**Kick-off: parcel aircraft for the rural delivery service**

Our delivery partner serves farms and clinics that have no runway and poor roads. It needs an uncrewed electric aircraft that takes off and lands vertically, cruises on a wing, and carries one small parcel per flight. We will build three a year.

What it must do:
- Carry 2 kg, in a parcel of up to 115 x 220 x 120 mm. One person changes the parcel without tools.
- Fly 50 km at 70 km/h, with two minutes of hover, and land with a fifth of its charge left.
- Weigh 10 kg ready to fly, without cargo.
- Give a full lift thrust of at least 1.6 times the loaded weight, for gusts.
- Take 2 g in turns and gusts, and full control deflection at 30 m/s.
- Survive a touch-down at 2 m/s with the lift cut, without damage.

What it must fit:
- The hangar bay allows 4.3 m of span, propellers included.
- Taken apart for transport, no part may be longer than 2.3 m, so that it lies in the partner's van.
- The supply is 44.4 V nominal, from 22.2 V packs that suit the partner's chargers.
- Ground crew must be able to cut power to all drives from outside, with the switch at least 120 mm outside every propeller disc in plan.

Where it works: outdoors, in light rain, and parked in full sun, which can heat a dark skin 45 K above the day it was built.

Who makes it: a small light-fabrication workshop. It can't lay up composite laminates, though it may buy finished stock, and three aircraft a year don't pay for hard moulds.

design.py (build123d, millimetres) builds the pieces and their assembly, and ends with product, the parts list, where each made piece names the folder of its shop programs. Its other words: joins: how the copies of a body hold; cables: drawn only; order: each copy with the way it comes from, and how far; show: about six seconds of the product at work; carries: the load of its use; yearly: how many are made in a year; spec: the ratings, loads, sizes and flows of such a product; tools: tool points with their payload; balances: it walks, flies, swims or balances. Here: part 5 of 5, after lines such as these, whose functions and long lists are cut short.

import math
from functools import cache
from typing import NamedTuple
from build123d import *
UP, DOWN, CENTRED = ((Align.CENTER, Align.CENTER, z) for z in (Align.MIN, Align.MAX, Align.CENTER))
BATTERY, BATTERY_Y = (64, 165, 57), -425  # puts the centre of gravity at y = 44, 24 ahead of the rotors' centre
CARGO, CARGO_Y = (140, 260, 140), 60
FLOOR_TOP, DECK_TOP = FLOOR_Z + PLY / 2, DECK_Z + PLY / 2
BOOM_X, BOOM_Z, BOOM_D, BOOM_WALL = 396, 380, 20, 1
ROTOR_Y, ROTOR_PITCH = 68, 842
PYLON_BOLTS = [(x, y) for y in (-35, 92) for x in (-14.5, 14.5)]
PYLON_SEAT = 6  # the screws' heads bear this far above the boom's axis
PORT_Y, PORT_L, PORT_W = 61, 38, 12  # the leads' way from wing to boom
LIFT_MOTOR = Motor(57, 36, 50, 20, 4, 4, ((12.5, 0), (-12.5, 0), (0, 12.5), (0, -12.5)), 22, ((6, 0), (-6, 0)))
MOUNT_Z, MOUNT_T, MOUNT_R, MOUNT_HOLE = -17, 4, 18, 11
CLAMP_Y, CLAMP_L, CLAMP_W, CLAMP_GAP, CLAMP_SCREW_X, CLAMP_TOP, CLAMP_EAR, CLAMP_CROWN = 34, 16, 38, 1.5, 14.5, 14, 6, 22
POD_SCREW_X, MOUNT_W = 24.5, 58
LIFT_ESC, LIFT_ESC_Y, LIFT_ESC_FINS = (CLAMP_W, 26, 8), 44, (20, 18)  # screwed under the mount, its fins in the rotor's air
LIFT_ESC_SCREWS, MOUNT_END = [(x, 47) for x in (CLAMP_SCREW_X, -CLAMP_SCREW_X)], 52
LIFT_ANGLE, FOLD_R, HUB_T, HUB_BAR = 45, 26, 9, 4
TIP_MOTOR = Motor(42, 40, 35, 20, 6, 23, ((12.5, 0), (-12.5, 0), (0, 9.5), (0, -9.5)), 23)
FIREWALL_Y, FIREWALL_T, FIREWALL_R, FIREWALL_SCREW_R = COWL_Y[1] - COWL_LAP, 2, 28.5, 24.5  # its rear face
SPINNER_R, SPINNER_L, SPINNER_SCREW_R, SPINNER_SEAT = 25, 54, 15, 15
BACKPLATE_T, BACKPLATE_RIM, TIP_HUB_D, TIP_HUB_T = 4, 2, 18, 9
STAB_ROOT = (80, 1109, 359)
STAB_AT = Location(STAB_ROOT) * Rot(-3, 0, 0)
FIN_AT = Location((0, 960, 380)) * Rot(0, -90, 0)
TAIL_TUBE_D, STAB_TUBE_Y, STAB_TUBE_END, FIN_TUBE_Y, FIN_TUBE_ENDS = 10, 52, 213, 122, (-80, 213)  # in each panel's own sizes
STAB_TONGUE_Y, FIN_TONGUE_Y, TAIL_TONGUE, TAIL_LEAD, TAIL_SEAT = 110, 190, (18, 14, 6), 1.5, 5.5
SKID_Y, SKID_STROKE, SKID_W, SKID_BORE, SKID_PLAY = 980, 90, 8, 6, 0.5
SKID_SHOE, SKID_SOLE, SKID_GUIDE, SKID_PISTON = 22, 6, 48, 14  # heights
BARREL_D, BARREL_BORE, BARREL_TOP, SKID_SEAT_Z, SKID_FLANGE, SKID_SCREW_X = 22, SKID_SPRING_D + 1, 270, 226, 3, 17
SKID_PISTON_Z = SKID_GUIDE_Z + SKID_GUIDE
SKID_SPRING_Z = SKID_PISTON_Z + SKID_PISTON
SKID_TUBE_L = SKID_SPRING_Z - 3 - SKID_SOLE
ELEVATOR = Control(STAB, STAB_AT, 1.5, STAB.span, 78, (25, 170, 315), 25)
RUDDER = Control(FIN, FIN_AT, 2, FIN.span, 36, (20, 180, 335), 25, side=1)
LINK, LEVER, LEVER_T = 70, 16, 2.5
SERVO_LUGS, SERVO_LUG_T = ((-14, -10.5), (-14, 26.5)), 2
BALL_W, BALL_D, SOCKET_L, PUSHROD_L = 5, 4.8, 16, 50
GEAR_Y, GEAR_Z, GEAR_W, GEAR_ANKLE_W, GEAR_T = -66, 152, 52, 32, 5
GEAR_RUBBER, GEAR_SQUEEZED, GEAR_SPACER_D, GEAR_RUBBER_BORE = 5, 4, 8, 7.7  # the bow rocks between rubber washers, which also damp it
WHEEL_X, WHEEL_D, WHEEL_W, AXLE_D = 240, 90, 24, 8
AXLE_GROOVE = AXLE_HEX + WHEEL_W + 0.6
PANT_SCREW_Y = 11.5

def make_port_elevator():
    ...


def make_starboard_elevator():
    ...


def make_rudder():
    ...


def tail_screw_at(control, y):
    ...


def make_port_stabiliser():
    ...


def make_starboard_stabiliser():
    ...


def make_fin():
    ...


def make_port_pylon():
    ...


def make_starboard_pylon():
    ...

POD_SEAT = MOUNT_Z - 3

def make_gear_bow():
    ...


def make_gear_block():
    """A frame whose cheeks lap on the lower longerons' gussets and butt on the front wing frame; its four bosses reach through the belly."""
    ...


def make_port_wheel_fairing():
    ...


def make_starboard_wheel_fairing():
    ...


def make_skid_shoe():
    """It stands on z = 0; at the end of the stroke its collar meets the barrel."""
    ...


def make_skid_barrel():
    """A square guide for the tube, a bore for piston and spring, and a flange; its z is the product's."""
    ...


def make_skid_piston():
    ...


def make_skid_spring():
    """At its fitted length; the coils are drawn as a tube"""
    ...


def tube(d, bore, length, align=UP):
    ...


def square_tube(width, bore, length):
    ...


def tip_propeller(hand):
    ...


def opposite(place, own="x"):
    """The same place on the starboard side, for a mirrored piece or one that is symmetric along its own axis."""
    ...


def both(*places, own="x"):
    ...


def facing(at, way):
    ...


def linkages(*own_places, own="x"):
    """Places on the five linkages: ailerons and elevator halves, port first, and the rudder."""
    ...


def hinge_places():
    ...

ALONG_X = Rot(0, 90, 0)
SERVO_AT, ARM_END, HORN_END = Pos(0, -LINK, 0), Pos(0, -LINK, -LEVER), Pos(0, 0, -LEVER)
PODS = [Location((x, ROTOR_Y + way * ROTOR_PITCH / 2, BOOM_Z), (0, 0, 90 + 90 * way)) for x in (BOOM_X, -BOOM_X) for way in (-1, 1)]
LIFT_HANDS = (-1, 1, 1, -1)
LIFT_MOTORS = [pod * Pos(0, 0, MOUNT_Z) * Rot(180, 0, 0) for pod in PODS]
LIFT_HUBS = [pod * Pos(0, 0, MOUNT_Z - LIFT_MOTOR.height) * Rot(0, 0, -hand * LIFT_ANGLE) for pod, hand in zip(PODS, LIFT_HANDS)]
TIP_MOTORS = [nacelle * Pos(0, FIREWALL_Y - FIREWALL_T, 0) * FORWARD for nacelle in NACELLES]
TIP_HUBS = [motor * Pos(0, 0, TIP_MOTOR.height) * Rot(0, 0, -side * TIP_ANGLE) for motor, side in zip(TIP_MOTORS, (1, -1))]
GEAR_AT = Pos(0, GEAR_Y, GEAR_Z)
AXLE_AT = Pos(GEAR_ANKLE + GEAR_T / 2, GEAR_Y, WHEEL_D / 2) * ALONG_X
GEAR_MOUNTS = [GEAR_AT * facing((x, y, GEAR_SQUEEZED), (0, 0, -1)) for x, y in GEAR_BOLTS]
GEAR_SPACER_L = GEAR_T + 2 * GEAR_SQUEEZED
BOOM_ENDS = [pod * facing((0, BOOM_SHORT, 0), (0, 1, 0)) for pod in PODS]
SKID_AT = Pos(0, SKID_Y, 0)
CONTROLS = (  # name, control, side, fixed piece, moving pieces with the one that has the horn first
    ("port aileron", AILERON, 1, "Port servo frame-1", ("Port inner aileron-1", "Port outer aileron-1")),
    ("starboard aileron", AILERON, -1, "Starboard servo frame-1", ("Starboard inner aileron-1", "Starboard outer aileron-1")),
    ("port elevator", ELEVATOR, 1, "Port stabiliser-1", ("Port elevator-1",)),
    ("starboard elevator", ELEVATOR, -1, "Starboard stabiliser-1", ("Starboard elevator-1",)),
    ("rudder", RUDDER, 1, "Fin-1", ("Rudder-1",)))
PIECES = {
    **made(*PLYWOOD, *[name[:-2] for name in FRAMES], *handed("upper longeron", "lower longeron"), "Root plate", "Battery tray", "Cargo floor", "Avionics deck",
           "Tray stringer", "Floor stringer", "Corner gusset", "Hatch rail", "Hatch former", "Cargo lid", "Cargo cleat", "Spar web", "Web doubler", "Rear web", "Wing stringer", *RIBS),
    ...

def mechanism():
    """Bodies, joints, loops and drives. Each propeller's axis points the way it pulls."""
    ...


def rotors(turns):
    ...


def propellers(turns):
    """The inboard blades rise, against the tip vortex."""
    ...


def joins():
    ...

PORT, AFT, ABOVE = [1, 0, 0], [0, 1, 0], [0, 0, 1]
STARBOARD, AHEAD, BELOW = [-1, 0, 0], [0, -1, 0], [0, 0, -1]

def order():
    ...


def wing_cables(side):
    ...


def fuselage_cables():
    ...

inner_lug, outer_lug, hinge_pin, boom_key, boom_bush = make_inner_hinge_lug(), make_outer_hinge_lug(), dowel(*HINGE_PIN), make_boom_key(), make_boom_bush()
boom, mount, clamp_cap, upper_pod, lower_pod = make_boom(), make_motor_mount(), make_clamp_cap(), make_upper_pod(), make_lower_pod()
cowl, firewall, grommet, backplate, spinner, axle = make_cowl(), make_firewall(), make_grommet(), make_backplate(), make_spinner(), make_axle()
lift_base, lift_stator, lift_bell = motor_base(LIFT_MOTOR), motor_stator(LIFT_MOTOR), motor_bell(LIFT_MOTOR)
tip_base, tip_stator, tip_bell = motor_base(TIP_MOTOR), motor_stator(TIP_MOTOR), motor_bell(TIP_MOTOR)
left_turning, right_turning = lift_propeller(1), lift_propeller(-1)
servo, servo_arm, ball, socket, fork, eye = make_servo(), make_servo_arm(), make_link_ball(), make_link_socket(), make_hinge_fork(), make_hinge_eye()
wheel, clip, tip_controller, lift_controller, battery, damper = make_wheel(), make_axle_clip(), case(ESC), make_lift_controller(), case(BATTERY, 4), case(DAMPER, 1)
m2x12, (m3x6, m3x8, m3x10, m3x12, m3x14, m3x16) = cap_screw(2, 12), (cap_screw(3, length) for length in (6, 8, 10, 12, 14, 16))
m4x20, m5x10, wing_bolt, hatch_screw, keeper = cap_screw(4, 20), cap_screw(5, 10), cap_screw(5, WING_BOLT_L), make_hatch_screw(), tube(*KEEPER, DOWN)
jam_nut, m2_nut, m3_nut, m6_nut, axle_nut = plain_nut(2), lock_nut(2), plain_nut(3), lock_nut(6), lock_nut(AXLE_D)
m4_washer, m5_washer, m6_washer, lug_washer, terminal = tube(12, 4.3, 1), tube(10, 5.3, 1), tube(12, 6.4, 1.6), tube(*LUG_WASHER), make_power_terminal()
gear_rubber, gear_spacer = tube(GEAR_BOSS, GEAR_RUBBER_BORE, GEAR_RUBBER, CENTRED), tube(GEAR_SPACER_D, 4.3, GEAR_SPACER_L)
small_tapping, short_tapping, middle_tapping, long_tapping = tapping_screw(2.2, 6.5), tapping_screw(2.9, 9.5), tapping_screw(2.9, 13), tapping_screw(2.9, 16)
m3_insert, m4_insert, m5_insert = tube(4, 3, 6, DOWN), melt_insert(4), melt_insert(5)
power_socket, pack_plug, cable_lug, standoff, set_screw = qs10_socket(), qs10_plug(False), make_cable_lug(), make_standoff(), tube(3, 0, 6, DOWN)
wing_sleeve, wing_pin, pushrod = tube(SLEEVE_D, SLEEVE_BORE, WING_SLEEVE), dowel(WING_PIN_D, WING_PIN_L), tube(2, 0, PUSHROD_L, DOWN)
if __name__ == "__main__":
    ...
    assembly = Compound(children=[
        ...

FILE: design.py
        *[hub * Pos(0, 0, -TIP_MOTOR.height) * tip_bell for hub in TIP_HUBS],  # Tip motor bell
        *[motor * facing((x, y, -FIREWALL_T), (0, 0, -1)) * m3x6 for motor in TIP_MOTORS for x, y in TIP_MOTOR.feet],  # Tip motor screw
        *[hub * backplate for hub in TIP_HUBS],  # Backplate
        TIP_HUBS[0] * Pos(0, 0, BACKPLATE_T) * tip_propeller(-1),  # Port tip propeller-1
        TIP_HUBS[1] * Pos(0, 0, BACKPLATE_T) * tip_propeller(1),  # Starboard tip propeller-1
        *[hub * Pos(0, 0, BACKPLATE_T + TIP_HUB_T) * m6_washer for hub in TIP_HUBS],  # Propeller washer
        *[hub * Pos(0, 0, BACKPLATE_T + TIP_HUB_T + 1.6) * m6_nut for hub in TIP_HUBS],  # Propeller nut
        *[hub * spinner for hub in TIP_HUBS],  # Spinner
        *[hub * Pos(0, y, SPINNER_SEAT + 1) * m3x16 for hub in TIP_HUBS for y in (SPINNER_SCREW_R, -SPINNER_SCREW_R)],  # Spinner screw

        *[Pos(x, ROTOR_Y, BOOM_Z) * boom for x in (BOOM_X, -BOOM_X)],  # Boom
        *[Pos(x, PORT_Y, BOOM_Z) * boom_key for x in (BOOM_X, -BOOM_X)],  # Boom key
        *[place * boom_bush for place in BOOM_ENDS],  # Boom bush
        Pos(BOOM_X, 0, BOOM_Z) * make_port_pylon(),  # Port pylon-1
        Pos(-BOOM_X, 0, BOOM_Z) * make_starboard_pylon(),  # Starboard pylon-1
        *[place * m3x12 for place in both(*[facing((BOOM_X + x, y, BOOM_Z + PYLON_SEAT), (0, 0, -1)) for x, y in PYLON_BOLTS])],  # Pylon screw
        *[pod * mount for pod in PODS],  # Motor mount
        *[pod * Pos(0, CLAMP_Y, 0) * clamp_cap for pod in PODS],  # Clamp cap
        *[pod * Pos(x, CLAMP_Y, CLAMP_EAR) * m3x16 for pod in PODS for x in (CLAMP_SCREW_X, -CLAMP_SCREW_X)],  # Clamp screw
        *[pod * Pos(0, CLAMP_Y, CLAMP_TOP - 0.2) * set_screw for pod in PODS],  # Clocking screw
        *[pod * Pos(0, LIFT_ESC_Y, MOUNT_Z) * lift_controller for pod in PODS],  # Lift controller
        *[pod * facing((x, y, MOUNT_Z - LIFT_ESC[2]), BELOW) * m3x12 for pod in PODS for x, y in LIFT_ESC_SCREWS],  # Controller screw
        *[motor * lift_base for motor in LIFT_MOTORS],  # Lift motor base
        *[motor * lift_stator for motor in LIFT_MOTORS],  # Lift motor stator
        *[hub * Rot(180, 0, 0) * Pos(0, 0, -LIFT_MOTOR.height) * lift_bell for hub in LIFT_HUBS],  # Lift motor bell
        *[pod * Pos(x, y, MOUNT_Z + MOUNT_T) * m3x8 for pod in PODS for x, y in LIFT_MOTOR.feet],  # Lift motor screw
        *[pod * upper_pod for pod in PODS],  # Upper pod
        *[pod * lower_pod for pod in PODS],  # Lower pod
        *[pod * facing((x, CLAMP_Y, POD_SEAT), (0, 0, -1)) * long_tapping for pod in PODS for x in (POD_SCREW_X, -POD_SCREW_X)],  # Pod screw
        *[hub * left_turning for hub, hand in zip(LIFT_HUBS, LIFT_HANDS) if hand > 0],  # Anticlockwise lift propeller
        *[hub * right_turning for hub, hand in zip(LIFT_HUBS, LIFT_HANDS) if hand < 0],  # Clockwise lift propeller
        *[hub * facing((x, y, -HUB_T), (0, 0, -1)) * m3x14 for hub in LIFT_HUBS for x, y in LIFT_MOTOR.prop_holes],  # Propeller screw

        STAB_AT * make_port_stabiliser(),  # Port stabiliser-1
        opposite(STAB_AT) * make_starboard_stabiliser(),  # Starboard stabiliser-1
        STAB_AT * make_port_elevator(),  # Port elevator-1
        opposite(STAB_AT) * make_starboard_elevator(),  # Starboard elevator-1
        FIN_AT * make_fin(),  # Fin-1
        FIN_AT * make_rudder(),  # Rudder-1
        STAB_AT * Pos(-STAB_ROOT[0], STAB_TUBE_Y, 0) * ALONG_X * tube(TAIL_TUBE_D, TAIL_TUBE_D - 2, 2 * (STAB_ROOT[0] + STAB_TUBE_END), CENTRED),  # Stabiliser tube-1
        FIN_AT * Pos(FIN_TUBE_ENDS[0], FIN_TUBE_Y, 0) * ALONG_X * tube(TAIL_TUBE_D, TAIL_TUBE_D - 2, FIN_TUBE_ENDS[1] - FIN_TUBE_ENDS[0]),  # Fin tube-1
        *[place * short_tapping for place in (*both(STAB_AT * tail_screw_at(ELEVATOR, STAB_TONGUE_Y)), FIN_AT * tail_screw_at(RUDDER, FIN_TONGUE_Y))],  # Tail screw

        *[place * fork for place in hinge_places()],  # Hinge fork
        *[place * eye for place in hinge_places()],  # Hinge eye
        *[place * servo for place in linkages(SERVO_AT, own="z")],  # Servo
        *[place * servo_arm for place in linkages(SERVO_AT, own="y")],  # Servo arm
        *[place * small_tapping for place in linkages(*[SERVO_AT * facing((x, y, -SERVO_LUG_T / 2), (0, 0, -1)) for x, y in SERVO_LUGS])],  # Servo screw
        *[place * ball for place in linkages(*[end * Pos(BALL_W / 2, 0, 0) * ALONG_X for end in (ARM_END, HORN_END)])],  # Link ball
        *[place * socket for place in linkages(*[end * Pos(BALL_W / 2, 0, 0) * ALONG_X * Rot(0, 0, turn) for end, turn in ((ARM_END, 0), (HORN_END, 180))])],  # Link socket
        *[place * pushrod for place in linkages(facing((BALL_W / 2, (PUSHROD_L - LINK) / 2, -LEVER), (0, 1, 0)))],  # Pushrod
        *[place * jam_nut for place in linkages(*[end * facing((BALL_W / 2, turn * SOCKET_L, 0), (0, turn, 0)) for end, turn in ((ARM_END, 1), (HORN_END, -1))])],  # Jam nut
        *[place * m2x12 for place in linkages(*[end * facing((BALL_W, 0, 0), (1, 0, 0)) for end in (ARM_END, HORN_END)])],  # Link screw
        *[place * m2_nut for place in linkages(*[end * facing((-LEVER_T, 0, 0), (-1, 0, 0)) for end in (ARM_END, HORN_END)])],  # Link nut

        GEAR_AT * make_gear_block(),  # Gear block-1
        GEAR_AT * make_gear_bow(),  # Gear bow-1
        *[place * m4_insert for place in GEAR_MOUNTS],  # Gear insert
        *[place * Pos(0, 0, z) * gear_rubber for z in (GEAR_SQUEEZED / 2, GEAR_SPACER_L - GEAR_SQUEEZED / 2) for place in GEAR_MOUNTS],  # Gear rubber
        *[place * gear_spacer for place in GEAR_MOUNTS],  # Gear spacer
        *[place * Pos(0, 0, GEAR_SPACER_L) * m4_washer for place in GEAR_MOUNTS],  # Gear washer
        *[place * Pos(0, 0, GEAR_SPACER_L + 1) * m4x20 for place in GEAR_MOUNTS],  # Gear screw

        *[place * axle for place in both(AXLE_AT)],  # Axle
        *[place * axle_nut for place in both(AXLE_AT * facing((0, 0, -GEAR_T), (0, 0, -1)))],  # Axle nut
        *[place * wheel for place in both(Pos(WHEEL_X, GEAR_Y, WHEEL_D / 2) * ALONG_X)],  # Wheel
        *[place * clip for place in both(AXLE_AT * Pos(0, 0, AXLE_GROOVE + 0.025), own="y")],  # Axle clip
        Pos(WHEEL_X, 0, 0) * make_port_wheel_fairing(),  # Port wheel fairing-1
        Pos(-WHEEL_X, 0, 0) * make_starboard_wheel_fairing(),  # Starboard wheel fairing-1
        *[place * middle_tapping for place in both(*[AXLE_AT * facing((0, y, -GEAR_T), (0, 0, -1)) for y in (PANT_SCREW_Y, -PANT_SCREW_Y)])],  # Fairing screw
        SKID_AT * make_skid_barrel(),  # Skid barrel-1
        SKID_AT * Pos(0, 0, SKID_SOLE + SKID_TUBE_L / 2) * square_tube(SKID_W, SKID_BORE, SKID_TUBE_L),  # Skid tube-1
        SKID_AT * make_skid_shoe(),  # Skid shoe-1
        SKID_AT * Pos(0, 0, SKID_PISTON_Z) * make_skid_piston(),  # Skid piston-1
        SKID_AT * Pos(0, 0, SKID_SPRING_Z) * make_skid_spring(),  # Skid spring-1
        *[SKID_AT * facing((x, 0, SKID_SEAT_Z - SKID_FLANGE), BELOW) * middle_tapping for x in (SKID_SCREW_X, -SKID_SCREW_X)],  # Skid screw
    ])

product = {
    "name": "VTOL fixed-wing delivery drone",
    "yearly": 3,
    "pieces": PIECES,
    "joins": joins(),
    **mechanism(),
    "tools": [{"on": "Cargo box-1", "at": [0, CARGO_Y, FLOOR_TOP + CARGO[2] / 2], "payload_kg": 2}],
    "balances": True,  # it flies
    # Rails
    #   44.4 V, 61 A in hover, 172 A in transition and 188 A for a second at all motors' peak: two packs on plugs for 180 A continuous, in series through the 200 A fuse, then
    #       the 250 A current sensor and the 180 A arming plug (it cuts all drives) to the power board's 250 A terminals, on 6 AWG
    #   5 V, 3 A: converter U1 on the board, behind a 3 A fuse, to the autopilot, and from it to satellite receiver, radios, arming switch, airspeed and current sensors
    #   7.4 V, 15 A and 20 A peak, for five servos of 2 A at stall: servo regulator, behind a 7 A fuse of its own, XT30 outlet and 18 AWG; 16 AWG to the autopilot's servo rail
    # Drives
    #   lift motors, 35 A at full lift and 39 A while speeding up: a 40 A controller in each pod; 40 A fuse, XT60 outlet, wing plug, pylon and boom on 14 AWG, three phase leads
    #   tip motors, 16 A peak: a 25 A controller in each nacelle; 20 A fuse, XT30 outlet, wing plug and ribs on 16 AWG, three phase leads
    #   each controller's signal pair and the aileron servo: autopilot outputs, through the grey loom and the wing plug
    #   elevator and rudder servos: autopilot outputs, on three-core leads through the tail cone
    "cables": fuselage_cables() + wing_cables(1) + wing_cables(-1),
    "order": order(),
    "show": [
        {"move": {"port aileron servo": 20, "starboard aileron servo": -20, "port elevator servo": 25, "starboard elevator servo": 25, "rudder servo": 25}, "seconds": 0.7},
        {"move": {"port aileron servo": -20, "starboard aileron servo": 20, "port elevator servo": -25, "starboard elevator servo": -25, "rudder servo": -25}, "seconds": 0.9},
        {"move": {**{f"{name} servo": 0 for name, *_ in CONTROLS}, **rotors(4)}, "seconds": 1.8, "steady": True},  # climb
        {"move": {**rotors(6), **propellers(3)}, "seconds": 1.2, "steady": True},  # transition
        {"move": {**propellers(7), "port aileron servo": 12, "starboard aileron servo": -12, "rudder servo": 10}, "seconds": 1.4, "steady": True}],  # cruise
    "carries": [{"on": ["Cargo box-1"], "newtons": 140}],  # 2 kg at 7 g, the hardest touch-down
    "spec": {
        "grams": 10000,
        "volts": 44.4,
        "loads": [{"on": "Motor mount-2", "newtons": 64, "way": ABOVE},  # full thrust of a rear rotor
                  {"on": "Port stabiliser-1", "newtons": 30, "way": BELOW},  # full elevator at 30 m/s
                  {"on": "Battery tray-1", "newtons": 190, "way": BELOW, "at": [0, BATTERY_Y, FLOOR_TOP]}]},  # the packs at 7 g
}
